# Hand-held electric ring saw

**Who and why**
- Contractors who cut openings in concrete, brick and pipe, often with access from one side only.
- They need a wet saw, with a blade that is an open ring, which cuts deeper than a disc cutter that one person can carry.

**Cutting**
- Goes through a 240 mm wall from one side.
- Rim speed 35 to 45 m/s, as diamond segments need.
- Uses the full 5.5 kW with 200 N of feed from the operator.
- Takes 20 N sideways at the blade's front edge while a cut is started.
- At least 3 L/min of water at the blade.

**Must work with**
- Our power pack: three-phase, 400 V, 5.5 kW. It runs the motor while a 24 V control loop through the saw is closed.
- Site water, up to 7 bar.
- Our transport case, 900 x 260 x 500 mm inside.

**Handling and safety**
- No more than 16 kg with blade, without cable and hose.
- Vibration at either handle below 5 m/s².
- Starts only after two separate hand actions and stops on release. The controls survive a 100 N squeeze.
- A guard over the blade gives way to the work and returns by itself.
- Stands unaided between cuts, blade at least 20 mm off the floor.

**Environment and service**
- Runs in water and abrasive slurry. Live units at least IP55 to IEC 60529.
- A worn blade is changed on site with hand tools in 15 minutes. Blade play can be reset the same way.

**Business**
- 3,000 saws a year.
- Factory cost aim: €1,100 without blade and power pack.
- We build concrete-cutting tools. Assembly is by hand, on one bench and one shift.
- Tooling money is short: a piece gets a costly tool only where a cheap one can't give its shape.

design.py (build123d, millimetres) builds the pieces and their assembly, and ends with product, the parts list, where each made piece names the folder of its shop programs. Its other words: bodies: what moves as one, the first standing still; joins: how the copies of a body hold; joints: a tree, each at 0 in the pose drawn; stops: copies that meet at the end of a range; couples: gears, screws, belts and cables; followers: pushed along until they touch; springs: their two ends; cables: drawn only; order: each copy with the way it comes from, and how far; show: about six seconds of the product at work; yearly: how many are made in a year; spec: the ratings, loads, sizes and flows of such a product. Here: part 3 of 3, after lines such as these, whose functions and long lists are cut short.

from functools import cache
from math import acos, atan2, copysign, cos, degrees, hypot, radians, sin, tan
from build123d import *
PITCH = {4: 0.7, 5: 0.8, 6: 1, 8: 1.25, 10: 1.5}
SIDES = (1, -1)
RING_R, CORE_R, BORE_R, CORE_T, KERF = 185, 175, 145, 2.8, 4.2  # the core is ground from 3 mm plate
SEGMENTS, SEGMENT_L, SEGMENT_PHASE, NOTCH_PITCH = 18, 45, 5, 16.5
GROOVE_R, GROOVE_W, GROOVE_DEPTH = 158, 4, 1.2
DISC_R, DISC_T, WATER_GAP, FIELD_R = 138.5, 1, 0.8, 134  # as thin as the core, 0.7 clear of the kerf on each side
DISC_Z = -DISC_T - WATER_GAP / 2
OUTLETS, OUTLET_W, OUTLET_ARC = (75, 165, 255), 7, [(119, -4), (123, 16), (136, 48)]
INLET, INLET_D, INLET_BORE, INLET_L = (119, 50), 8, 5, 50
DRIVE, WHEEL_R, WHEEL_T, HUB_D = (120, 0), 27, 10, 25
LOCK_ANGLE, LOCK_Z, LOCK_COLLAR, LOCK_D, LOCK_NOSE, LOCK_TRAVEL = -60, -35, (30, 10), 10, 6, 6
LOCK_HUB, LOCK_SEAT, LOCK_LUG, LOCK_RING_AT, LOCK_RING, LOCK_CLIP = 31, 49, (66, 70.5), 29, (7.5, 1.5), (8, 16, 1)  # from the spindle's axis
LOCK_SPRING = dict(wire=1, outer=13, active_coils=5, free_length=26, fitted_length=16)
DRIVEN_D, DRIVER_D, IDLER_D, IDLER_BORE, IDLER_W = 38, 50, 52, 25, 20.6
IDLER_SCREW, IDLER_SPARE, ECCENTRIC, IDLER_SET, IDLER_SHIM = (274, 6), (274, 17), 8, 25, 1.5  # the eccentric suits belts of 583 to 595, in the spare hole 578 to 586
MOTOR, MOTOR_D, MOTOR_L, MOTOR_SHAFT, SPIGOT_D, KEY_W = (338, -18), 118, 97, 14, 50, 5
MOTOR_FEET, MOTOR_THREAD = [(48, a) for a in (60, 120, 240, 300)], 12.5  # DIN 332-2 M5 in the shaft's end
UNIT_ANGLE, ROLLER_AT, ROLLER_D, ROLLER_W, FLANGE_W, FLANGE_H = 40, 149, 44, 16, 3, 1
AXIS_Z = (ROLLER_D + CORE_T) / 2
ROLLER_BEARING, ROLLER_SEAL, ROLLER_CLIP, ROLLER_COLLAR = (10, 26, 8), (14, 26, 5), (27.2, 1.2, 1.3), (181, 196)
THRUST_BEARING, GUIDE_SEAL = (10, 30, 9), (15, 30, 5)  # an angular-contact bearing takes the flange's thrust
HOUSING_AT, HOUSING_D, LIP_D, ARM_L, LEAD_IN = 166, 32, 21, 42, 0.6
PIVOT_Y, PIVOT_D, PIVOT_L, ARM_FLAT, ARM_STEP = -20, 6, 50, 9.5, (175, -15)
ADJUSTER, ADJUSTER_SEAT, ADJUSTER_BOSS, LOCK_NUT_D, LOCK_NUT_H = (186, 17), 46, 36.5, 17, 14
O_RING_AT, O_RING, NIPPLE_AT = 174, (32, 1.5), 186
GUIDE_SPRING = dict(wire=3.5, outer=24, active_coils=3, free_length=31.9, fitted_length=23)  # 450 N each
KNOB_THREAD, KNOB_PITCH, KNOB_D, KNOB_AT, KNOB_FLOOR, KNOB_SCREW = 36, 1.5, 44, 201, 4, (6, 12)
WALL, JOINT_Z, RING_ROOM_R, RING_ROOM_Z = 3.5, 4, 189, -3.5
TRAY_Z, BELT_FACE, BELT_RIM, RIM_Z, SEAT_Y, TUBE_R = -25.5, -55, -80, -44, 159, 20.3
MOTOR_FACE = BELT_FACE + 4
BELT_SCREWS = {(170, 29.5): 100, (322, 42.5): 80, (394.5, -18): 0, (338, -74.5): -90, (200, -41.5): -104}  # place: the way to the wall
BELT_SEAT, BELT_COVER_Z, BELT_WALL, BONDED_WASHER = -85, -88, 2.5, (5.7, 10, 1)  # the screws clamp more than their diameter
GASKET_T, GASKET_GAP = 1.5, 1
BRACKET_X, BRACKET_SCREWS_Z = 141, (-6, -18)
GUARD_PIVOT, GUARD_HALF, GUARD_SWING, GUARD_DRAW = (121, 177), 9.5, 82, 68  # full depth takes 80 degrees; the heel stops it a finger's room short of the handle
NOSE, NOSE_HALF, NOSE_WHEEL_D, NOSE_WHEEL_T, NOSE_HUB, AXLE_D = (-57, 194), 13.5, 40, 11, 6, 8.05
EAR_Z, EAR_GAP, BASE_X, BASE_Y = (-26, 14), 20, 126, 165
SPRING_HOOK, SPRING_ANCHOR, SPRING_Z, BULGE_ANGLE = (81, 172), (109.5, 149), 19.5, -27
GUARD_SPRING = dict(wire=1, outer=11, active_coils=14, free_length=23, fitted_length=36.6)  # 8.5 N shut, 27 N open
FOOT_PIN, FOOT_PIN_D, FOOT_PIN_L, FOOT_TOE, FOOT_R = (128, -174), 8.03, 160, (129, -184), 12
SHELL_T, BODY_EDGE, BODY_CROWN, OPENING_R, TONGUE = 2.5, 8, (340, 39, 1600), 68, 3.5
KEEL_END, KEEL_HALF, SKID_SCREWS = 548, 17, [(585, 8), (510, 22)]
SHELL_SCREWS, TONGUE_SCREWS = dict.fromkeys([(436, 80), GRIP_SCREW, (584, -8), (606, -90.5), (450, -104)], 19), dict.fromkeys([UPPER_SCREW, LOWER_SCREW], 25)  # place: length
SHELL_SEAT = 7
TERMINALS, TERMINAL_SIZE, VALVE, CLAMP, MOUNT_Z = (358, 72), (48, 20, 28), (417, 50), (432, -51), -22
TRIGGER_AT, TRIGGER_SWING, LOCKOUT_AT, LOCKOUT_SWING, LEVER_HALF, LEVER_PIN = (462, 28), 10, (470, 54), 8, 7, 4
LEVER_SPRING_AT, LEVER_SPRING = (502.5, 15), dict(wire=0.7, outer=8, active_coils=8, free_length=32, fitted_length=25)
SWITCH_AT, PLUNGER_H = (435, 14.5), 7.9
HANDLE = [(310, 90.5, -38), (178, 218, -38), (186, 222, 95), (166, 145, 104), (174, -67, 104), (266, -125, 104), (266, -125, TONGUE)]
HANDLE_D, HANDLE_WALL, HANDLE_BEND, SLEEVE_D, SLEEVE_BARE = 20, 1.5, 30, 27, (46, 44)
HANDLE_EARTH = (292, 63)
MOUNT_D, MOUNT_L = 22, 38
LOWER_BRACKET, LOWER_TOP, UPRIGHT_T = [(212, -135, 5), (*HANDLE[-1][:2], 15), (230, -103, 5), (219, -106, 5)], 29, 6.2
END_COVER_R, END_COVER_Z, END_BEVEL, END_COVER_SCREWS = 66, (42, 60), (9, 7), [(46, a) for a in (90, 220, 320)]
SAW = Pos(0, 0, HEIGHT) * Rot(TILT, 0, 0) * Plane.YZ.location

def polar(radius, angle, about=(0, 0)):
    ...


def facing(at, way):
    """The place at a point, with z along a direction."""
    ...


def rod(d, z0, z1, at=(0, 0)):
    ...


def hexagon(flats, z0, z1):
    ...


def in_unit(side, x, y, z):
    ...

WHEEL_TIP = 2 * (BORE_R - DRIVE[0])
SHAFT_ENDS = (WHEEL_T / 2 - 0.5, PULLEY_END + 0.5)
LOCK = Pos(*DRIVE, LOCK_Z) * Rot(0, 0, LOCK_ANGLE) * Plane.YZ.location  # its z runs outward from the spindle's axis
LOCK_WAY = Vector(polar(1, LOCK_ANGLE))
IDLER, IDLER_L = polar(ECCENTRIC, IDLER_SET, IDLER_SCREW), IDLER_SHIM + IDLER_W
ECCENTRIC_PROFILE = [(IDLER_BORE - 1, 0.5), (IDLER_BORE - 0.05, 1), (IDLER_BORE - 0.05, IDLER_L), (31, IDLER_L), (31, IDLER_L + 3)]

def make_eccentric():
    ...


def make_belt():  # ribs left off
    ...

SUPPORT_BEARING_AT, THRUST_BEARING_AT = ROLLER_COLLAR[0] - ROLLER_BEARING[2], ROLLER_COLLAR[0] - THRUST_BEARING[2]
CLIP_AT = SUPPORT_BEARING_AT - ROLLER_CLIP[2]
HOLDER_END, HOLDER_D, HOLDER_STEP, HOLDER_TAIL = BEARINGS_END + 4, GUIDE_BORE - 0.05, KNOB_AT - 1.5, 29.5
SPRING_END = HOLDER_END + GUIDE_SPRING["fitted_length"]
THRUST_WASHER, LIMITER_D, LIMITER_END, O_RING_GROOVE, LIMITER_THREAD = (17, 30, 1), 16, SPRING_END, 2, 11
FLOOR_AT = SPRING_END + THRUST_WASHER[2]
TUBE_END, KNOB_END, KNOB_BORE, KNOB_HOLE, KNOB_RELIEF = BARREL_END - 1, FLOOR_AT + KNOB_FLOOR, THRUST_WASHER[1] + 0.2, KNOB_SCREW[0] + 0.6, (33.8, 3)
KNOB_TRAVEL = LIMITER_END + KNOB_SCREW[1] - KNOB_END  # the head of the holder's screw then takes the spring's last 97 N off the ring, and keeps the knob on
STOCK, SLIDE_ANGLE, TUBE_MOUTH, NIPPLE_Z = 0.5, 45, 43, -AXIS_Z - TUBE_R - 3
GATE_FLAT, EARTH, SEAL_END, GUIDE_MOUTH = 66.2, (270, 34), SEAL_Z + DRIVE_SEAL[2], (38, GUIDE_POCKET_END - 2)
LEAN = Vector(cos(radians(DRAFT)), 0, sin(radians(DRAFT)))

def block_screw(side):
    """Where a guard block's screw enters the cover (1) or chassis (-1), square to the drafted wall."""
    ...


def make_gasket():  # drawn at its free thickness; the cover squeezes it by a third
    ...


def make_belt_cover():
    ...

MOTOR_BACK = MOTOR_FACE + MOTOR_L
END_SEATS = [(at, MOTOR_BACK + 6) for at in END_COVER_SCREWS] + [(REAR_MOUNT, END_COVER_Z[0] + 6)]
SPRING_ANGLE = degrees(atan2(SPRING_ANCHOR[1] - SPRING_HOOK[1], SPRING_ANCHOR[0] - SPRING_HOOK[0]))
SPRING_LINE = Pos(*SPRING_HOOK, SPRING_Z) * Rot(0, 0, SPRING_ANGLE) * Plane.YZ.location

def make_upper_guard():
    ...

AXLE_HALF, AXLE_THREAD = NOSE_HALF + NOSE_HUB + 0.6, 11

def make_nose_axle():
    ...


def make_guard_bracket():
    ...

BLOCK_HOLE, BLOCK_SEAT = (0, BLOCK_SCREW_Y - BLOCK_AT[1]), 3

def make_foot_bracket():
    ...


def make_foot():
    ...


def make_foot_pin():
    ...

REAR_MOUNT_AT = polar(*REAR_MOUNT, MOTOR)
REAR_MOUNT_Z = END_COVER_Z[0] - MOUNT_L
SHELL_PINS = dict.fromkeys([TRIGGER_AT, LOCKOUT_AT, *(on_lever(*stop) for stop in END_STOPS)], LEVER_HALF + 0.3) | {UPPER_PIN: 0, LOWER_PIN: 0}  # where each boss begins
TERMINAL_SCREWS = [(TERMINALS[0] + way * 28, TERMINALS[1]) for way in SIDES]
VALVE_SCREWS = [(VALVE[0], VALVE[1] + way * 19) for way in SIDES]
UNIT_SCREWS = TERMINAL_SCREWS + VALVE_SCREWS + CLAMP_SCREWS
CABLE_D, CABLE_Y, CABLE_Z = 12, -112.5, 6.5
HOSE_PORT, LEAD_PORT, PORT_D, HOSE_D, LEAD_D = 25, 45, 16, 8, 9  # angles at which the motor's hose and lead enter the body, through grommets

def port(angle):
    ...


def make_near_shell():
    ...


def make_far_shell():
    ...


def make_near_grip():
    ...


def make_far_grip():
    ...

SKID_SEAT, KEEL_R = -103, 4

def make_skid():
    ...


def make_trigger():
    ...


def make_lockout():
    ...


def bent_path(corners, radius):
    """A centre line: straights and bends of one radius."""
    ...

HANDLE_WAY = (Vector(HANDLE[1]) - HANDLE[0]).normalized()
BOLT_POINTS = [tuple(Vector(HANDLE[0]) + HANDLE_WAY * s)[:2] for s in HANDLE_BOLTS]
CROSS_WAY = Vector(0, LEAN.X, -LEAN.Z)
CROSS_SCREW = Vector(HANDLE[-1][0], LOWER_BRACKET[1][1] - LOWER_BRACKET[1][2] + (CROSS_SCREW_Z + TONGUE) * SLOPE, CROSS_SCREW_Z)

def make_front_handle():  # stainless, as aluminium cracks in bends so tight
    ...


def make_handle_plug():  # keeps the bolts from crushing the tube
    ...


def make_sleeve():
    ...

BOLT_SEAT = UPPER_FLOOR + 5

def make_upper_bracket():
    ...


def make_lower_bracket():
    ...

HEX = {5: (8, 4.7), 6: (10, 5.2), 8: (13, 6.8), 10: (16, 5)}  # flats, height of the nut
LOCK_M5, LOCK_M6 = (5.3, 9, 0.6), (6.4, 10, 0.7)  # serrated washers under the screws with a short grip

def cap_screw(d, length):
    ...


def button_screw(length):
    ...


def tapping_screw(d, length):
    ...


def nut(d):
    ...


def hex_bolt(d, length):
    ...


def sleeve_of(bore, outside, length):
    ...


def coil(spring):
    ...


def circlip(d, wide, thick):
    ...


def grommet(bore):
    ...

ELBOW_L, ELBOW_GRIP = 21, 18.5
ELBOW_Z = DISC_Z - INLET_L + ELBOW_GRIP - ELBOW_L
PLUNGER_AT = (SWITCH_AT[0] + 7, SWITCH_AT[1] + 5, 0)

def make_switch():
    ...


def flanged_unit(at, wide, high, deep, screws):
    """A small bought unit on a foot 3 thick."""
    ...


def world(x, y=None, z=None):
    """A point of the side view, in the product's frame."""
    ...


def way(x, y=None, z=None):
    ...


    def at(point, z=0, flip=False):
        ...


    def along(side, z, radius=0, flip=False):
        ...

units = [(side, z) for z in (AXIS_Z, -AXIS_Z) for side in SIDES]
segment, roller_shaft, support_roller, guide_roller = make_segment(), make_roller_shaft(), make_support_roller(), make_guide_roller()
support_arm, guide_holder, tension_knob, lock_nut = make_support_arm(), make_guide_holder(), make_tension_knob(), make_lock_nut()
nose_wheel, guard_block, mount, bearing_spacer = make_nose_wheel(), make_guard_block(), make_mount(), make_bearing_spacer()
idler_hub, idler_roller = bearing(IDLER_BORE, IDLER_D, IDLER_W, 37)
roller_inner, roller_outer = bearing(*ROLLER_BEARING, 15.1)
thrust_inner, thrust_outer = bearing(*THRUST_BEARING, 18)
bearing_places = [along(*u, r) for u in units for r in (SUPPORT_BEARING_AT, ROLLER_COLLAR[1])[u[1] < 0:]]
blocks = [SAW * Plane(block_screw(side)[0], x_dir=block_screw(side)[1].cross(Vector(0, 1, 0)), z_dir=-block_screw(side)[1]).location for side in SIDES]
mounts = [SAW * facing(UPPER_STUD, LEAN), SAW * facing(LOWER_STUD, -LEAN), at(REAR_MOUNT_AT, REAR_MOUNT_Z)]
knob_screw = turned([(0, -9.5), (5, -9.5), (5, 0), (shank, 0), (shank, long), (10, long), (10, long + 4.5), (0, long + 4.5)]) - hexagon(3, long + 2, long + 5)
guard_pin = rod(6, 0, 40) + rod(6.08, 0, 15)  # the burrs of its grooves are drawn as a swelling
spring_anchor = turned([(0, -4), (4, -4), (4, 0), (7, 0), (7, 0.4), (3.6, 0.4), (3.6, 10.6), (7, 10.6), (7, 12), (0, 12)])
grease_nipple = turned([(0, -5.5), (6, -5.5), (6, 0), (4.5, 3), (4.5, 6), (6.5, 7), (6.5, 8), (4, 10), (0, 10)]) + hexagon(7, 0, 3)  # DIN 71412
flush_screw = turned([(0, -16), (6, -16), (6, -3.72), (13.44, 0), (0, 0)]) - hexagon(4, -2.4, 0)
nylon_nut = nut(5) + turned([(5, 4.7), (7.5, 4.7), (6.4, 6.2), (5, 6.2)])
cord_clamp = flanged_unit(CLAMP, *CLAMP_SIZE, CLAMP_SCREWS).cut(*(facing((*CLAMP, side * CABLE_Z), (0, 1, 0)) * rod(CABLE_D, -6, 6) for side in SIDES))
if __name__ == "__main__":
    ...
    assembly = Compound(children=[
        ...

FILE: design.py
        *[at(polar(*p, MOTOR), z + 0.7) * cap_screw(6, 16) for p, z in END_SEATS],  # Motor cover screw
        SAW * make_belt(),  # Belt-1

        at(IDLER, BELT_FACE, True) * Rot(0, 0, -IDLER_SET) * make_eccentric(),  # Eccentric-1
        at(IDLER, BELT_FACE, True) * sleeve_of(IDLER_BORE, 35, IDLER_SHIM),  # Idler shim-1
        at(IDLER, BELT_FACE - IDLER_SHIM, True) * idler_hub,  # Idler hub-1
        at(IDLER, BELT_FACE - IDLER_SHIM, True) * idler_roller,  # Idler roller-1
        at(IDLER_SCREW, BELT_FACE - ECCENTRIC_PROFILE[-1][1], True) * hex_bolt(6, 35),  # Idler screw-1
        at(IDLER_SPARE, BELT_FACE, True) * (rod(6, -10, 0) - hexagon(3, -4, 0)),  # Idler plug-1
        at((0, 0), -GASKET_GAP) * make_belt_cover(),  # Belt cover-1
        at((0, 0), BELT_RIM - GASKET_GAP) * make_gasket(),  # Belt gasket-1
        *[at(p, BELT_SEAT - GASKET_GAP, True) * sleeve_of(*BONDED_WASHER) for p in BELT_SCREWS],  # Sealing washer
        *[at(p, BELT_SEAT - GASKET_GAP - BONDED_WASHER[2], True) * button_screw(14) for p in BELT_SCREWS],  # Belt cover screw
        *[along(*u) * roller_shaft for u in units],  # Roller shaft
        *[along(*u) * support_roller for u in units[:2]],  # Support roller
        *[along(*u) * guide_roller for u in units[2:]],  # Guide roller
        *[along(*u, ROLLER_AT, True) * nut(10) for u in units],  # Roller nut

        *[along(*u, ROLLER_AT - HEX[10][1], True) * nut(8) for u in units],  # Roller lock nut
        *[place * roller_inner for place in bearing_places],  # Roller bearing inner
        *[place * roller_outer for place in bearing_places],  # Roller bearing outer
        *[along(*u, ROLLER_COLLAR[0]) * bearing_spacer for u in units],  # Bearing spacer
        *[along(*u, THRUST_BEARING_AT) * thrust_inner for u in units[2:]],  # Thrust bearing inner
        *[along(*u, THRUST_BEARING_AT) * thrust_outer for u in units[2:]],  # Thrust bearing outer
        *[along(*u, SUPPORT_BEARING_AT, True) * circlip(ROLLER_CLIP[0], 2.8, ROLLER_CLIP[1]) for u in units[:2]],  # Roller circlip
        *[along(*u, CLIP_AT, True) * sleeve_of(*ROLLER_SEAL) for u in units[:2]],  # Roller seal
        *[along(*u, HOUSING_AT + LEAD_IN) * sleeve_of(*GUIDE_SEAL) for u in units[2:]],  # Guide seal
        *[along(*u) * support_arm for u in units[:2]],  # Support arm
        *[along(*u, HOUSING_AT + 0.5) * Pos(PIVOT_Y, 0) * rod(PIVOT_D, 0, PIVOT_L) for u in units[:2]],  # Pivot pin
        *[at(in_unit(side, *ADJUSTER, 0), AXIS_Z + ARM_FLAT + 25) * (rod(6, -25, 0) - hexagon(3, -4, 0)) for side in SIDES],  # Adjusting screw
        *[at(in_unit(side, *ADJUSTER, 0), ADJUSTER_SEAT) * lock_nut for side in SIDES],  # Lock nut
        *[along(*u) * guide_holder for u in units[2:]],  # Guide holder
        *[along(*u, O_RING_AT + O_RING_GROOVE / 2) * Torus(sum(O_RING) / 2, O_RING[1] / 2) for u in units[2:]],  # Holder O-ring
        *[along(*u, HOLDER_END) * coil(GUIDE_SPRING) for u in units[2:]],  # Guide spring
        *[along(*u) * tension_knob for u in units[2:]],  # Tension knob
        *[along(*u, SPRING_END) * sleeve_of(*THRUST_WASHER) for u in units[2:]],  # Thrust washer
        *[along(*u, LIMITER_END) * knob_screw for u in units[2:]],  # Knob screw
        *[at(in_unit(side, NIPPLE_AT, 0, 0), NIPPLE_Z, True) * grease_nipple for side in SIDES],  # Grease nipple
        SAW * make_guard_bracket(),  # Guard bracket-1
        SAW * make_foot_bracket(),  # Foot bracket-1
        *[SAW * facing((BRACKET_X, side * BASE_Y, z), (0, side, 0)) * cap_screw(5, 14) for side in SIDES for z in BRACKET_SCREWS_Z],  # Bracket screw
        SAW * make_upper_guard(),  # Upper guard-1
        at(GUARD_PIVOT, EAR_Z[0]) * guard_pin,  # Guard pin-1
        at(SPRING_ANCHOR, EAR_Z[1]) * spring_anchor,  # Spring anchor-1
        SAW * SPRING_LINE * coil(GUARD_SPRING),  # Guard spring-1
        at(NOSE) * make_nose_axle(),  # Nose axle-1
        *[at(NOSE, 0, flip) * Pos(0, 0, NOSE_HALF + 0.3) * nose_wheel for flip in (False, True)],  # Nose wheel
        *[at(NOSE, 0, flip) * Pos(0, 0, AXLE_HALF) * sleeve_of(5.3, 10, 1) for flip in (False, True)],  # Nose washer
        *[at(NOSE, 0, flip) * Pos(0, 0, AXLE_HALF + 1) * button_screw(10) for flip in (False, True)],  # Nose screw
        *[place * Pos(-Vector(BLOCK_HOLE)) * guard_block for place in blocks],  # Guard block
        *[place * Pos(0, 0, BLOCK_SEAT) * cap_screw(4, 12) for place in blocks],  # Block screw
        SAW * make_foot(),  # Foot-1
        at(FOOT_PIN) * make_foot_pin(),  # Foot pin-1
        SAW * make_near_shell(),  # Near shell-1
        SAW * make_far_shell(),  # Far shell-1
        SAW * make_near_grip(),  # Near grip-1
        SAW * make_far_grip(),  # Far grip-1
        *[at(p, SHELL_SEAT) * tapping_screw(4.8, length) for p, length in SHELL_SCREWS.items()],  # Shell screw
        *[at(p, SHELL_SEAT) * tapping_screw(4.8, length) for p, length in TONGUE_SCREWS.items()],  # Tongue screw
        SAW * make_skid(),  # Skid-1
        *[SAW * facing((x, SKID_SEAT, side * z), (0, -1, 0)) * tapping_screw(2.9, 13) for x, z in SKID_SCREWS for side in SIDES],  # Skid screw
        at(TRIGGER_AT) * make_trigger(),  # Trigger-1
        at(LOCKOUT_AT) * make_lockout(),  # Lockout-1
        *[at(p, -12) * rod(LEVER_PIN, 0, 24) for p in SHELL_PINS],  # Shell pin
        SAW * facing(LEVER_SPRING_AT, (0, 1, 0)) * coil(LEVER_SPRING),  # Lever spring-1
        SAW * make_switch(),  # Switch-1
        SAW * facing(PLUNGER_AT, (0, 1, 0)) * rod(3, -2, PLUNGER_H),  # Switch plunger-1
        SAW * flanged_unit(TERMINALS, *TERMINAL_SIZE, TERMINAL_SCREWS),  # Terminal block-1
        SAW * flanged_unit(VALVE, 24, 28, 40, VALVE_SCREWS),  # Water valve-1
        SAW * cord_clamp,  # Cord clamp-1
        SAW * port(HOSE_PORT) * grommet(HOSE_D),  # Hose grommet-1
        SAW * port(LEAD_PORT) * grommet(LEAD_D),  # Lead grommet-1
        *[at(p, MOUNT_Z + 3) * tapping_screw(3.5, 13) for p in UNIT_SCREWS],  # Unit screw
        SAW * make_upper_bracket(),  # Upper bracket-1
        SAW * make_lower_bracket(),  # Lower bracket-1
        *[place * mount for place in mounts],  # Vibration mount
        mounts[0] * Pos(0, 0, MOUNT_L + WALL) * sleeve_of(*LOCK_M6),  # Mount lock washer-1
        mounts[0] * Pos(0, 0, MOUNT_L + WALL + LOCK_M6[2]) * cap_screw(6, 14),  # Upper mount screw-1
        mounts[1] * Pos(0, 0, MOUNT_L + UPRIGHT_T) * flush_screw,  # Lower mount screw-1
        at(REAR_MOUNT_AT, REAR_MOUNT_Z - SHELL_T, True) * nut(6),  # Mount nut-1
        SAW * make_front_handle(),  # Front handle-1
        SAW * Plane(HANDLE[0], x_dir=(0, 0, 1), z_dir=HANDLE_WAY).location * make_handle_plug(),  # Handle plug-1
        SAW * make_sleeve(),  # Handle sleeve-1
        *[at(p, BOLT_SEAT) * cap_screw(5, 30) for p in BOLT_POINTS],  # Handle bolt
        *[at(p, HANDLE[0][2] - HANDLE_D / 2, True) * nylon_nut for p in BOLT_POINTS],  # Handle nut
        SAW * facing(CROSS_SCREW, -CROSS_WAY) * cap_screw(5, 30),  # Cross screw-1
    ])


# ---------------------------------------------------------------- the product

def copies(name, *numbers):
    return [f"{name}-{n}" for n in numbers]


def thread(male, d, start, end, pitch=None):
    return {"male": male, "d": d, "pitch": pitch or PITCH[d], "from": list(start), "to": list(end)}


def put(names, side, travel):
    return {"put": names if isinstance(names, list) else [names], "from": side, "travel": travel}


def hinge(name, on, point, axis, **more):
    return {"name": name, "type": "hinge", "on": on, "moves": name, "at": world(point), "axis": axis, **more}


ORANGE, GREY, CAST, NYLON = "#f4590c", "#4a4c4e", "aluminium A380", "PA6-GF30"
NEAR, FAR, FRONT, UP, DOWN = (way(v) for v in ((0, 0, 1), (0, 0, -1), (-1, 0, 0), (0, 1, 0), (0, -1, 0)))
OUT = {n: way(in_unit(side, 1, 0, 0)) for n, side in zip((1, 2, 3, 4), SIDES * 2)}
IN = {n: [-v for v in OUT[n]] for n in OUT}
PAIRS = [(1, 3, 1, "upper"), (2, 4, -1, "lower")]  # support unit, guide unit, side, name

MADE = [
    ("Chassis", CAST, ORANGE + " paint"), ("Roller cover", CAST, ORANGE + " paint"), ("Belt cover", CAST, GREY + " paint"), ("Motor cover", CAST, "#b4b7ba paint"),
    ("Upper bracket", CAST, "#b4b7ba paint"), ("Lower bracket", CAST, "#35373a paint"),
    ("Ring core", "wear steel 450 HB", "steel"), ("Disc front", "stainless steel 304", "stainless steel"), ("Disc back", "stainless steel 304", "stainless steel"), ("Water inlet", "stainless steel 304", "stainless steel"),
    ("Drive wheel", "stainless steel 420", "stainless steel"), ("Drive shaft", "alloy steel 42CrMo4", "blackened steel"), ("Drive pulley", "steel C45", "blackened steel"), ("Motor pulley", "steel C45", "blackened steel"),
    ("Eccentric", "free-cutting steel 11SMnPb30", "zinc steel"), ("Roller shaft", "stainless steel 303", "stainless steel"), ("Support roller", "stainless steel 420", "steel"), ("Guide roller", "stainless steel 420", "steel"),
    ("Support arm", "aluminium 6061-T6", "aluminium"), ("Lock nut", "stainless steel 303", "stainless steel"), ("Guide holder", "stainless steel 303", "stainless steel"), ("Tension knob", "aluminium 6061-T6", "black anodised aluminium"),
    ("Lock button", "stainless steel 420", "stainless steel"), ("Lock spring", "stainless steel 304", "stainless steel"), ("Guide spring", "stainless steel 304", "stainless steel"), ("Guard spring", "stainless steel 304", "stainless steel"), ("Lever spring", "stainless steel 304", "stainless steel"),
    ("Guard bracket", "aluminium 6063-T6", ORANGE + " paint"), ("Foot bracket", "aluminium 6063-T6", ORANGE + " paint"), ("Upper guard", NYLON, "#3c3e40 plastic"), ("Nose wheel", "PA6", "#3c3e40 plastic"),
    ("Nose axle", "stainless steel 303", "stainless steel"), ("Guard block", NYLON, "#606264 plastic"), ("Foot", "rubber EPDM", "#525456 plastic"), ("Foot pin", "stainless steel 304", "stainless steel"),
    ("Near shell", NYLON, ORANGE + " plastic"), ("Far shell", NYLON, ORANGE + " plastic"), ("Near grip", "TPE", "#77787a plastic"), ("Far grip", "TPE", "#77787a plastic"), ("Skid", "rubber EPDM", "#77787a plastic"),
    ("Trigger", NYLON, GREY + " plastic"), ("Lockout", NYLON, GREY + " plastic"), ("Front handle", "stainless steel 304", "stainless steel"), ("Handle plug", "aluminium 6061-T6", "aluminium"),
    ("Bearing spacer", "aluminium 6061-T6", "aluminium")]
STANDARD = {  # machine screws and nuts that have no other lock are set with thread locker, which is not drawn
    "Cover screw": "ISO4762 M6x20", "Disc screw": "ISO7380 M5x12", "Shaft screw": "ISO4017 M8x16", "Motor screw": "ISO4762 M6x16", "Motor cover screw": "ISO4762 M6x16", "Idler screw": "ISO4017 M6x35",
    "Belt cover screw": "ISO7380 M5x14", "Roller nut": "ISO4035 M10x1", "Roller lock nut": "ISO4032 M8", "Adjusting screw": "ISO4026 M6x25", "Bracket screw": "ISO4762 M5x14",
    "Nose washer": "ISO7089 M5", "Nose screw": "ISO7380 M5x10", "Block screw": "ISO4762 M4x12", "Earth screw": "ISO4762 M4x8", "Shell screw": "TAPPING 4.8x19", "Tongue screw": "TAPPING 4.8x25", "Skid screw": "TAPPING 2.9x13", "Unit screw": "TAPPING 3.5x13",
    "Shell pin": "ISO2338 4x24", "Upper mount screw": "ISO4762 M6x14", "Lower mount screw": "ISO10642 M6x16", "Mount nut": "ISO4032 M6", "Handle bolt": "ISO4762 M5x30", "Handle nut": "ISO7040 M5", "Cross screw": "ISO4762 M5x30",
    "Pivot pin": "ISO2338 6x50", "Pulley screw": "ISO4017 M5x12", "Idler plug": "ISO4026 M6x10", "Lock clip": "DIN6799 8", "Lock O-ring": "ORING 7.5x1.5",
    "Roller bearing inner": "BEARING 6000", "Roller bearing outer": "BEARING 6000", "Holder O-ring": "ORING 32x1.5"}
MOTOR_NAME = "water-cooled high-frequency induction motor 400 V 5500 W 9000 rpm with thermal cut-out, IP55"
IDLER_NAME, SWITCH_NAME = "double-row ball bearing 3205-2Z 25 x 52 x 20.6", "sealed long-stroke snap-action switch 24 V 1 A, IP67"
DRIVE_NAME, THRUST_NAME = "ball bearing 6303-2Z 17 x 47 x 14", "angular-contact ball bearing 7200 B 10 x 30 x 9"
UNITS = {
    "Segment": ("sintered diamond segment 45 x 10 x 4.2 with a weldable foot", "mild steel S235", "#8e8a88 paint", 13),
    "Drive bearing inner": (DRIVE_NAME, "steel", "steel", 35), "Drive bearing outer": (DRIVE_NAME, "steel", "steel", 80), "Thrust bearing inner": (THRUST_NAME, "steel", "steel", 10), "Thrust bearing outer": (THRUST_NAME, "steel", "steel", 20),
    "Drive seal": ("radial shaft seal 25 x 35 x 5", "rubber FKM", "black rubber", 5), "Roller seal": ("radial shaft seal 14 x 26 x 5", "rubber FKM", "black rubber", 4), "Guide seal": ("radial shaft seal 15 x 30 x 5", "rubber FKM", "black rubber", 5),
    "Hose grommet": ("membrane grommet 8 for a hole of 16", "rubber EPDM", "black rubber", 2), "Lead grommet": ("membrane grommet 9 for a hole of 16", "rubber EPDM", "black rubber", 2),
    "Thrust washer": ("thrust washer AS 1730 17 x 30 x 1", "spring steel", "steel", 3.7), "Pulley washer": ("washer DIN 440 5.5 x 18 x 2", "stainless steel 304", "stainless steel", 3.6),
    "Roller circlip": ("circlip DIN 472 26 x 1.2", "spring steel", "blackened steel", 1.7), "Circlip": ("circlip DIN 472 47 x 1.75", "spring steel", "blackened steel", 6), "Shaft washer": ("washer ISO 7093 8.4 x 24 x 2", "stainless steel 304", "stainless steel", 6),
    "Motor": (MOTOR_NAME, "aluminium 6061-T6", "aluminium", 4200), "Motor shaft": (MOTOR_NAME, "steel C45", "steel", 90),
    "Belt": ("ribbed belt 8 PJ 584", "rubber CR", "black rubber", 40), "Idler hub": (IDLER_NAME, "steel", "steel", 65), "Idler roller": (IDLER_NAME, "steel", "steel", 115),
    "Idler shim": ("shim ring DIN 988 25 x 35 x 1.5", "steel", "steel", 5.5), "Wheel shim": ("shim ring DIN 988 17 x 24 x 0.5", "stainless steel 304", "stainless steel", 0.9),
    "Belt gasket": ("self-adhesive closed-cell EPDM foam strip 2.5 x 1.5", "foam", "black rubber", 0.4), "Hose elbow": ("push-in elbow for 8 mm tube, 10 bar", "PBT-GF30", "black plastic", 7),
    "Shaft lock washer": ("serrated lock washer 8.4 x 13 x 0.8", "spring steel", "zinc steel", 0.5), "Guard pin": ("grooved pin ISO 8741 6 x 40", "stainless steel 303", "stainless steel", 9),
    **dict.fromkeys(["Disc lock washer", "Pulley lock washer"], ("serrated lock washer 5.3 x 9 x 0.6", "stainless spring steel 301", "stainless steel", 0.2)),
    **dict.fromkeys(["Motor lock washer", "Mount lock washer"], ("serrated lock washer 6.4 x 10 x 0.7", "stainless spring steel 301", "stainless steel", 0.25)),
    "Sealing washer": ("bonded sealing washer 5.7 x 10 x 1 with an NBR lip", "stainless steel 304", "stainless steel", 0.3),
    "Motor cover washer": ("toothed lock washer DIN 6798 A 6.4", "spring steel", "blackened steel", 0.35),  # its teeth cut through the paint and earth the cover
    "Knob screw": ("shoulder screw ISO 7379 6 x 12 M5", "stainless steel 304", "stainless steel", 6.5), "Grease nipple": ("grease nipple DIN 71412 M6", "stainless steel 304", "stainless steel", 3),
    "Spring anchor": ("spring anchor M4", "stainless steel 304", "stainless steel", 2), "Switch": (SWITCH_NAME, "PBT-GF30", "black plastic", 3), "Switch plunger": (SWITCH_NAME, "PBT-GF30", "red plastic", 0.2),
    "Terminal block": ("gel-filled terminal block 7 poles 400 V 20 A, IP68", "PA6", "white plastic", 35), "Water valve": ("solenoid water valve 24 V 4 W 10 bar with flow regulator, IP65", "PA6-GF30", "black plastic", 70), "Cord clamp": ("twin cord clamp 2 x 12", "PA6", "black plastic", 6),
    "Earth lug": ("ring terminal M4 for 2.5 mm2", "brass", "brass", 0.3), "Earth washer": ("toothed lock washer DIN 6798 A 4.3", "spring steel", "zinc steel", 0.14),
    "Vibration mount": ("coil spring vibration isolator 22 x 38 M6", "stainless steel 304", "#2e3032 paint", 40), "Handle sleeve": ("ribbed grip hose 20 x 27", "rubber EPDM", "#66686a plastic", 190)}
THREADS = {
    "Motor": [thread(False, 6, (*polar(*p), z), (*polar(*p), z + dz)) for points, z, dz in ((MOTOR_FEET, MOTOR_FACE, 14), (END_COVER_SCREWS, MOTOR_BACK, -14)) for p in points],
    "Motor shaft": [thread(False, 5, (0, 0, SHAFT_ENDS[1]), (0, 0, SHAFT_ENDS[1] + MOTOR_THREAD))],
    "Knob screw": [thread(True, 5, (0, 0, 0), (0, 0, -9.5))], "Grease nipple": [thread(True, 6, (0, 0, 0), (0, 0, -5.5))], "Spring anchor": [thread(True, 4, (0, 0, 0), (0, 0, -4))],
    "Vibration mount": [thread(True, 6, (0, 0, 0), (0, 0, -8)), thread(False, 6, (0, 0, MOUNT_L), (0, 0, MOUNT_L - 12))],
    "Tension knob": [thread(True, KNOB_THREAD, (0, 0, KNOB_AT), (0, 0, TUBE_END - KNOB_RELIEF[1]), KNOB_PITCH)],
    "Chassis": [thread(False, KNOB_THREAD, *(in_unit(side, x, 0, -AXIS_Z) for x in (TUBE_END, KNOB_AT - 1)), KNOB_PITCH) for side in SIDES]}

PIECES = {name: {"folder": name.lower().replace(" ", "_"), "material": material, "finish": finish} for name, material, finish in MADE}
PIECES |= {name: {"bought": size} for name, size in STANDARD.items()}
PIECES |= {name: dict(zip(("bought", "material", "finish", "grams"), data)) for name, data in UNITS.items()}
for name, threads in THREADS.items():
    PIECES[name]["threads"] = threads
for name in ("Cover screw", "Motor cover screw", "Shell screw", "Tongue screw", "Disc screw", "Roller nut", "Roller lock nut"):
    PIECES[name]["finish"] = "blackened steel"
PIECES["Nose screw"]["finish"] = "zinc steel"

for name in ("Shell pin", "Pivot pin", "Lock clip"):
    PIECES[name] |= {"material": "stainless steel 303" if "pin" in name else "stainless spring steel 301", "finish": "stainless steel"}
for name in ("Cross screw", "Handle bolt", "Handle nut", "Belt cover screw"):  # A2, like the wet tube and the washers that they lie on; the bolts are blackened
    PIECES[name] |= {"material": "stainless steel 304", "finish": "blackened stainless steel" if "bolt" in name else "stainless steel"}
for name in ("Circlip", "Roller circlip"):
    PIECES[name]["flexible"] = True


def rings(name, n):
    return [f"{name} bearing {ring}-{n}" for ring in ("inner", "outer")]


def roller_unit(n, wheel, front, back, housing, *closing):
    """Builds a roller on its shaft, in its housing: the steps, the copies that roll, those that carry them, and the press fits."""
    shaft, spacer, nuts = f"Roller shaft-{n}", f"Bearing spacer-{n}", [f"Roller nut-{n}", f"Roller lock nut-{n}"]
    steps = [{"put": [shaft]}, put(front, IN[n], 50), put(spacer, OUT[n], 25), put(back, OUT[n], 12), put(housing, OUT[n], 42), *(put(name, IN[n], 42) for name in (*closing, wheel, *nuts))]
    fits = [[front[0], shaft, "press"], [back[0], shaft, "press"], [closing[-1], housing, "press"]]
    return steps, [shaft, wheel, *nuts, front[0], back[0]], [housing, *closing, spacer, front[1], back[1]], fits


SEGMENT_COPIES = copies("Segment", *range(1, SEGMENTS + 1))
BODIES = {  # body and handles float on the three isolators, and the eccentric turns once its screw is slack; here both stand still with the frame
    "frame": ["Chassis-1"], "motor": ["Motor shaft-1", "Motor pulley-1", "Pulley washer-1", "Pulley lock washer-1", "Pulley screw-1"], "idler": ["Idler roller-1"], "ring": ["Ring core-1", *SEGMENT_COPIES],
    "drive": ["Drive shaft-1", "Drive wheel-1", "Wheel shim-1", "Drive pulley-1", *(c for name in ("Drive bearing inner", "Shaft washer", "Shaft lock washer", "Shaft screw") for c in copies(name, 1, 2))],
    "guard": ["Upper guard-1", "Nose axle-1", *copies("Nose washer", 1, 2), *copies("Nose screw", 1, 2)], "near wheel": ["Nose wheel-1"], "far wheel": ["Nose wheel-2"],
    "trigger": ["Trigger-1"], "lockout": ["Lockout-1"], "plunger": ["Switch plunger-1"], "lock": ["Lock button-1", "Lock O-ring-1", "Lock clip-1"]}
JOINTS = [
    hinge("motor", "frame", MOTOR, NEAR), hinge("drive", "frame", DRIVE, NEAR), hinge("idler", "frame", IDLER, NEAR),
    hinge("ring", "frame", (0, 0), NEAR),  # it has no axle: the sprung guide flanges draw it into the wheel's groove, and it shifts 1.5 mm under load
    hinge("guard", "frame", GUARD_PIVOT, FAR, range=[0, GUARD_SWING]), hinge("near wheel", "guard", NOSE, NEAR), hinge("far wheel", "guard", NOSE, NEAR),
    hinge("lockout", "frame", LOCKOUT_AT, FAR, range=[0, LOCKOUT_SWING]), hinge("trigger", "frame", TRIGGER_AT, NEAR, range=[0, TRIGGER_SWING], after={"lockout": LOCKOUT_SWING}),
    {"name": "plunger", "type": "slide", "on": "frame", "moves": "plunger", "at": world(PLUNGER_AT), "axis": DOWN, "range": [0, 3]},
    {"name": "lock", "type": "slide", "on": "frame", "moves": "lock", "at": world(LOCK.position + LOCK_WAY * LOCK_SEAT), "axis": way(-LOCK_WAY), "range": [0, LOCK_TRAVEL]}]
COUPLES = [
    {"follows": "drive", "drive": "motor", "between": ["Drive pulley-1", "Motor pulley-1"], "belt": "Belt-1"}, {"follows": "idler", "drive": "motor", "between": ["Idler roller-1", "Motor pulley-1"], "belt": "Belt-1", "crossed": True},  # the belt isn't crossed: the idler runs on its back
    {"follows": "ring", "drive": "drive", "between": ["Ring core-1", "Drive wheel-1"], "friction": True, "ratio": WHEEL_TIP / (2 * BORE_R)}]  # the wheel runs inside the ring, so both turn the same way
STOPS = [{"joint": joint, "at": angle, "between": [piece, fixed]} for joint, piece, swing, ends in (
    ("guard", "Upper guard-1", GUARD_SWING, ("Guard bracket-1", "Guard bracket-1")), ("trigger", "Trigger-1", TRIGGER_SWING, ("Far shell-1", "Shell pin-3")),
    ("lockout", "Lockout-1", LOCKOUT_SWING, ("Far shell-1", "Shell pin-4"))) for angle, fixed in zip((0, swing), ends)]
STOPS += [{"joint": "lock", "at": travel, "between": [piece, "Chassis-1"]} for travel, piece in ((0, "Lock clip-1"), (LOCK_TRAVEL, "Lock button-1"))]
SPRINGS = [
    {"copy": "Lock spring-1", "from": ["frame", world(LOCK.position + LOCK_WAY * LOCK_SEAT)], "to": ["lock", world(LOCK.position + LOCK_WAY * (LOCK_SEAT + LOCK_SPRING["fitted_length"]))]},
    {"copy": "Guard spring-1", "from": ["guard", world(*SPRING_HOOK, SPRING_Z)], "to": ["frame", world(*polar(GUARD_SPRING["fitted_length"], SPRING_ANGLE, SPRING_HOOK), SPRING_Z)]},
    {"copy": "Lever spring-1", "from": ["trigger", world(LEVER_SPRING_AT)], "to": ["lockout", world(Vector(LEVER_SPRING_AT) + (0, LEVER_SPRING["fitted_length"]))]}]
JOINS = [[segment, "Ring core-1", "weld"] for segment in SEGMENT_COPIES]  # laser welds
JOINS += [["Disc front-1", "Disc back-1", "weld"], ["Water inlet-1", "Disc back-1", "weld"],  # spot welds; TIG at the inlet
          ["Hose elbow-1", "Water inlet-1", "press"],  # its toothed collet grips the tube and can be released
          ["Drive seal-1", "Chassis-1", "press"], ["Handle sleeve-1", "Front handle-1", "press"],  # seals and sleeve are drawn as fitted, without their oversize
          ["Circlip-1", "Chassis-1", "snap"], ["Lock clip-1", "Lock button-1", "snap"], ["Belt gasket-1", "Belt cover-1", "glue"],
          ["Guard pin-1", "Guard bracket-1", "press"], ["Nose axle-1", "Upper guard-1", "press"], ["Foot pin-1", "Foot bracket-1", "press"], ["Foot-1", "Foot pin-1", "press"],
          ["Near grip-1", "Near shell-1", "overmould"], ["Far grip-1", "Far shell-1", "overmould"]]
JOINS += [[f"Drive bearing inner-{k}", "Drive shaft-1", "press"] for k in (1, 2)]
GUIDE_STEPS, SUPPORT_STEPS, TENSION_STEPS = [], [], []
for n, g, side, name in PAIRS:
    arm, holder, support, guide = f"Support arm-{n}", f"Guide holder-{n}", f"Support roller-{n}", f"Guide roller-{n}"
    knob, knob_screw, pin = f"Tension knob-{n}", f"Knob screw-{n}", f"Pivot pin-{n}"
    guide_steps, guide_rolls, guide_carries, guide_fits = roller_unit(g, guide, rings("Thrust", n), rings("Roller", g + 2), holder, f"Guide seal-{n}")
    support_steps, support_rolls, support_carries, support_fits = roller_unit(n, support, rings("Roller", 2 * n - 1), rings("Roller", 2 * n), arm, f"Roller circlip-{n}", f"Roller seal-{n}")
    BODIES |= {f"{name} holder": [*guide_carries, f"Holder O-ring-{n}", knob_screw], f"{name} guide": guide_rolls, f"{name} knob": [knob, f"Thrust washer-{n}"],
               f"{name} arm": support_carries, f"{name} support": support_rolls, f"{name} adjuster": [f"Adjusting screw-{n}", f"Lock nut-{n}"]}
    guide_at, support_at = (in_unit(side, GROOVE_R, 0, z) for z in (-AXIS_Z, AXIS_Z))
    JOINTS += [
        {"name": f"{name} holder", "type": "slide", "on": "frame", "moves": f"{name} holder", "at": world(guide_at), "axis": OUT[g], "range": [0, FLOOR_AT - LIMITER_END]},  # it also follows a worn ring inward
        {"name": f"{name} knob", "type": "screw", "on": "frame", "moves": f"{name} knob", "at": world(guide_at), "axis": OUT[g], "pitch": KNOB_PITCH, "range": [0, 360 * KNOB_TRAVEL / KNOB_PITCH],
         "holds_by": [f"Guide spring-{n}", f"Thrust washer-{n}"]},
        {"name": f"{name} adjuster", "type": "screw", "on": "frame", "moves": f"{name} adjuster", "at": world(in_unit(side, *ADJUSTER, ADJUSTER_SEAT)), "axis": NEAR, "pitch": 1, "range": [0, 360],
         "holds_by": [f"Lock nut-{n}", "Roller cover-1"]},  # the nut is slackened first; the screw also goes further in for a worn ring
        hinge(f"{name} arm", "frame", in_unit(side, HOUSING_AT + ARM_L, PIVOT_Y, AXIS_Z), (OUT if side > 0 else IN)[n], range=[0, 1.4], after={f"{name} adjuster": 360}),
        hinge(f"{name} guide", f"{name} holder", guide_at, OUT[g]), hinge(f"{name} support", f"{name} arm", support_at, OUT[n])]
    SPRINGS.append({"copy": f"Guide spring-{n}", "from": [f"{name} holder", world(in_unit(side, HOLDER_END, 0, -AXIS_Z))], "to": [f"{name} knob", world(in_unit(side, SPRING_END, 0, -AXIS_Z))]})
    JOINS += guide_fits + support_fits + [[f"Thrust bearing outer-{n}", holder, "press"], [f"Roller circlip-{n}", arm, "snap"], [pin, "Roller cover-1", "press"]]
    GUIDE_STEPS += [{"group": f"{name} guide", "steps": [*guide_steps, put(f"Holder O-ring-{n}", OUT[g], 65)]}, put(f"@{name} guide", IN[g], 130), put(f"Grease nipple-{n}", FAR, 20)]
    TENSION_STEPS += [put(f"Guide spring-{n}", OUT[g], 30), put(f"Thrust washer-{n}", OUT[g], 10), put(knob, OUT[g], 35), put(knob_screw, OUT[g], 20)]
    STOPS += [{"joint": f"{name} holder", "at": FLOOR_AT - LIMITER_END, "between": [holder, knob]}, {"joint": f"{name} knob", "at": 360 * KNOB_TRAVEL / KNOB_PITCH, "between": [knob, knob_screw]}]
    SUPPORT_STEPS += [{"group": f"{name} support", "steps": support_steps}, put(f"@{name} support", FAR, 55), put(pin, OUT[n], 55), put(f"Adjusting screw-{n}", NEAR, 25), put(f"Lock nut-{n}", NEAR, 15)]

ORDER = [
    {"put": ["Chassis-1"]}, put("Drive seal-1", FAR, 80), {"group": "spindle", "steps": [{"put": ["Drive shaft-1"]}, put(rings("Drive", 1), NEAR, 40)]},
    put("@spindle", FAR, 90), put("Circlip-1", FAR, 60), put(rings("Drive", 2), FAR, 45), put("Lock spring-1", FAR, 25),
    {"group": "lock", "steps": [{"put": ["Lock button-1"]}, put("Lock O-ring-1", way(-LOCK_WAY), 25)]}, put("@lock", way(LOCK_WAY), 56), put("Lock clip-1", FAR, 20), *GUIDE_STEPS,
    {"group": "disc", "steps": [{"put": ["Disc back-1"]}, put("Water inlet-1", FAR, 10), put("Disc front-1", NEAR, 10)]}, put("@disc", NEAR, 60), *(put(copies(f"Disc {name}", 1, 2, 3, 4), NEAR, 15) for name in ("lock washer", "screw")),
    put("Hose elbow-1", FAR, 25), put("Wheel shim-1", NEAR, 30),
    {"group": "ring", "steps": [{"put": ["Ring core-1"]}, put(SEGMENT_COPIES, NEAR, 10), put("Drive wheel-1", FRONT, 20)]}, put("@ring", NEAR, 30), *(put(f"Shaft {name}-1", NEAR, 20) for name in ("washer", "lock washer", "screw")),
    {"group": "cover", "steps": [{"put": ["Roller cover-1"]}, *SUPPORT_STEPS]}, put("@cover", NEAR, 50), put(copies("Cover screw", 1, 2, 3, 4), NEAR, 60), *TENSION_STEPS,
    put("Guard bracket-1", UP, 30), put(copies("Bracket screw", 1, 2), UP, 25), put("Foot bracket-1", DOWN, 20), put(copies("Bracket screw", 3, 4), DOWN, 25),
    {"group": "guard", "steps": [{"put": ["Upper guard-1"]}, put("Nose axle-1", NEAR, 40), *(put(f"{name}-{k}", side, 15) for k, side in ((1, NEAR), (2, FAR)) for name in ("Nose wheel", "Nose washer", "Nose screw"))]},
    put("@guard", way(-0.5, 1, 0), 50), put("Guard pin-1", FAR, 45), put("Spring anchor-1", NEAR, 15), put("Guard spring-1", NEAR, 20),
    *(put(f"{name}-{k}", way(-block_screw(side)[1]), 30) for k, side in zip((1, 2), SIDES) for name in ("Guard block", "Block screw")),
    put("Foot-1", DOWN, 50), put("Foot pin-1", NEAR, 175), put("Vibration mount-1", way(LEAN), 15),
    {"group": "body", "steps": [
        {"put": ["Far shell-1"]}, {"put": ["Far grip-1"], "in_place": "poured"}, put(copies("Shell pin", *range(1, len(SHELL_PINS) + 1)), NEAR, 30), put("Trigger-1", NEAR, 25), put("Lockout-1", NEAR, 25), put("Lever spring-1", NEAR, 25),
        put(["Switch-1", "Switch plunger-1"], NEAR, 15), put(["Terminal block-1", "Water valve-1", "Cord clamp-1"], NEAR, 35), put(copies("Unit screw", 1, 2, 3, 4, 5, 6), NEAR, 45),
        {"group": "handle", "steps": [{"put": ["Front handle-1"]}, {"put": ["Handle sleeve-1"], "along": "Front handle-1"}, put("Lower bracket-1", FAR, 45), put("Cross screw-1", way(-CROSS_WAY), 35),
                                      put("Handle plug-1", way(-HANDLE_WAY), 40), put("Upper bracket-1", NEAR, 20), put(copies("Handle bolt", 1, 2), NEAR, 45), put(copies("Handle nut", 1, 2), FAR, 12)]}, put("@handle", NEAR, 60),
        *(put(f"Earth {name}-2", NEAR, 15) for name in ("lug", "washer", "screw")),
        put(["Motor-1", "Motor shaft-1"], NEAR, 120), put(["Hose grommet-1", "Lead grommet-1"], NEAR, 30),  # the motor is wired and plumbed now, in the open shell
        {"group": "near shell", "steps": [{"put": ["Near shell-1"]}, {"put": ["Near grip-1"], "in_place": "poured"}, put("Vibration mount-3", NEAR, 50), put("Mount nut-1", FAR, 10)]}, put("@near shell", NEAR, 60),
        put(copies("Shell screw", *range(1, len(SHELL_SCREWS) + 1)), NEAR, 60), put(copies("Tongue screw", 1, 2), NEAR, 60), put("Skid-1", DOWN, 40), put(copies("Skid screw", 1, 2, 3, 4), DOWN, 20),
        {"group": "motor cover", "steps": [{"put": ["Motor cover-1"]}, put("Vibration mount-2", way(-LEAN), 15)]}, put("@motor cover", NEAR, 55),
        put(copies("Motor cover washer", 1, 2, 3, 4), NEAR, 20), put(copies("Motor cover screw", 1, 2, 3, 4), NEAR, 30), put("Lower mount screw-1", way(-LEAN), 20)]},
    put("@body", NEAR, 140), *(put(copies(f"Motor {name}", 1, 2, 3, 4), FAR, 45) for name in ("lock washer", "screw")),
    put("Mount lock washer-1", way(LEAN), 15), put("Upper mount screw-1", way(LEAN), 15), *(put(f"Earth {name}-1", NEAR, 15) for name in ("lug", "washer", "screw")),
    put(["Drive pulley-1", "Motor pulley-1"], FAR, 30), *(put(f"Shaft {name}-2", FAR, 20) for name in ("washer", "lock washer", "screw")), *(put(f"Pulley {name}-1", FAR, 20) for name in ("washer", "lock washer", "screw")),
    {"put": ["Belt-1"], "in_place": "wound"},  # an endless belt, laid slack over the pulleys
    put("Idler plug-1", FAR, 40), put("Idler shim-1", FAR, 30), put(["Idler hub-1", "Idler roller-1"], FAR, 30), put("Eccentric-1", FAR, 30), put("Idler screw-1", FAR, 40),
    {"group": "belt cover", "steps": [{"put": ["Belt cover-1"]}, put("Belt gasket-1", NEAR, 10)]}, put("@belt cover", FAR, 20),
    *(put(copies(name, *range(1, len(BELT_SCREWS) + 1)), FAR, 20) for name in ("Sealing washer", "Belt cover screw"))]


def lead(d, colour, *corners):
    """A cable or hose along corners of the side view, bent to three diameters."""
    edges = bent_path([world(p) for p in corners], 3 * d)
    places = [(edge, t) for edge in edges for t in ((0,) if edge.geom_type == GeomType.LINE else (0, 0.5))] + [(edges[-1], 1)]
    return {"d": d, "finish": f"{colour} plastic", "through": [["frame", list(edge @ t), list(edge % t)] for edge, t in places]}


def trailing(colour, z, *inside):
    """The supply cable or hose: it lies on the floor behind the saw and enters under the grip."""
    run = lead(CABLE_D, colour, (KEEL_END + 10, CABLE_Y, z), (494, CABLE_Y, z), *((CLAMP[0], CLAMP[1] + dy, z) for dy in (-26, 16)), *inside)
    run["through"].insert(0, ["frame", [170 + z, 770 - 3 * z, 6], [-0.6, -0.8, 0]])
    return run


def from_motor(angle, reach, z=0):
    """The start and first corner of a hose or lead that leaves the motor; the bend takes up the isolators' travel."""
    return [(*polar(radius, angle, MOTOR), z) for radius in (MOTOR_D / 2, reach)]


def pole(k):
    """The start and first corner of a core that leaves the terminal block's face."""
    return [(TERMINALS[0] - 18 + 6 * k, TERMINALS[1] - 7, POLES_Z + dz) for dz in (0, 10)]


POLES_Z, SWITCH_FOOT, VALVE_FOOT = MOUNT_Z + TERMINAL_SIZE[2], SWITCH_AT[1] - 5, VALVE[1] - 14
CABLES = [  # inside the body
    trailing("#8c8e90", CABLE_Z, (420, 8, 28), (TERMINALS[0] + 2, TERMINALS[1] + 3, 28), (TERMINALS[0] - 14, TERMINALS[1] + 3, POLES_Z)),
    trailing(ORANGE, -CABLE_Z, (VALVE[0] + 3, 0, -10), (VALVE[0] + 3, VALVE_FOOT, -10)),
    lead(HOSE_D, "black", *from_motor(HOSE_PORT, 88), (VALVE[0] + 1, VALVE_FOOT, 0)),  # water: valve to motor jacket, and on to the disc
    lead(HOSE_D, "black", *from_motor(157, 78, -25), (276, 88, -49), (170, INLET[1], ELBOW_Z), (INLET[0] + ELBOW_L, INLET[1], ELBOW_Z)),
    lead(LEAD_D, "black", *from_motor(LEAD_PORT, 109), (TERMINALS[0] + TERMINAL_SIZE[0] / 2, TERMINALS[1] + 5, 0)),  # the motor's sheathed lead curves into the block's end: three phases, earth, and the thermal cut-out between poles 6 and 4
    lead(1.6, "red", *pole(5), (408, 18, 14), (SWITCH_AT[0] - 8, -4, 0), (SWITCH_AT[0] - 8, SWITCH_FOOT, 0)),  # 24 V from the pack runs through switch, valve and cut-out; on this current the pack runs the motor
    lead(1.6, "red", (SWITCH_AT[0], SWITCH_FOOT, 0), (SWITCH_AT[0], 2, 0), (SWITCH_AT[0] - 10, 2, 12), (VALVE[0] + 8, VALVE_FOOT, 12)),
    lead(1.6, "blue", *pole(6), (VALVE[0] - 12, VALVE[1] + 2, 12)),
    lead(2.8, "green", (*polar(MOTOR_D / 2, 135, MOTOR), RIM_Z + 0.5), (EARTH[0] + 14, EARTH[1], RIM_Z + 0.5), (EARTH[0] + 4, EARTH[1], RIM_Z + 0.5)),  # earth: from the motor's housing to the chassis
    lead(2.8, "green", *pole(3), (345, 57, 14), (306, 56, 7), (*polar(4, -25, HANDLE_EARTH), TONGUE + 0.5))]  # earth of the handle

SPEC = {"volts": 400,  # the pack, which holds fuse and earth-leakage breaker, also gives 24 V for switch and valve
        "watts": 5500, "ip": 55, "grams": 13000, "size": [800, None, 420],  # the shells aren't watertight; each live unit in them is sealed
        "flows": [{"of": "water", "bar": 1, "in": world(*INLET, DISC_Z - INLET_L + 2), "out": world(*polar(FIELD_R - 6, angle - 8), 0), "bore": WATER_GAP} for angle in OUTLETS],  # behind valve and motor, which take up to 7 bar
        "loads": [{"joint": "drive", "newton_metres": 5}, {"joint": "trigger", "newtons": 100}, {"joint": "lockout", "newtons": 100}]}


def running(motor, guard, seconds):
    """A stretch of the show."""
    rolled = round(motor * DRIVER_D / DRIVEN_D * WHEEL_TIP / (2 * BORE_R) * 2 * GROOVE_R / ROLLER_D)
    rollers = {f"{name} {kind}": turn * rolled for *_, name in PAIRS for kind, turn in (("guide", -1), ("support", 1))}
    return {"move": {"motor": motor, "guard": guard, **rollers}, "seconds": seconds, "steady": True}


product = {
    "name": "Electric ring saw", "yearly": 3000, "pieces": PIECES, "bodies": BODIES, "joins": JOINS, "joints": JOINTS, "stops": STOPS, "couples": COUPLES, "springs": SPRINGS, "cables": CABLES, "order": ORDER, "spec": SPEC,
    "followers": [{"joint": "plunger", "between": ["Switch plunger-1", "Trigger-1"], "toward": -1}],
    "show": [{"move": {"lockout": LOCKOUT_SWING}, "seconds": 0.5}, {"move": {"trigger": TRIGGER_SWING}, "seconds": 0.5}, running(1800, 80, 2.5), running(3240, 0, 2),
             {"move": {"trigger": 0}, "seconds": 0.4}, {"move": {"lockout": 0}, "seconds": 0.4}]}
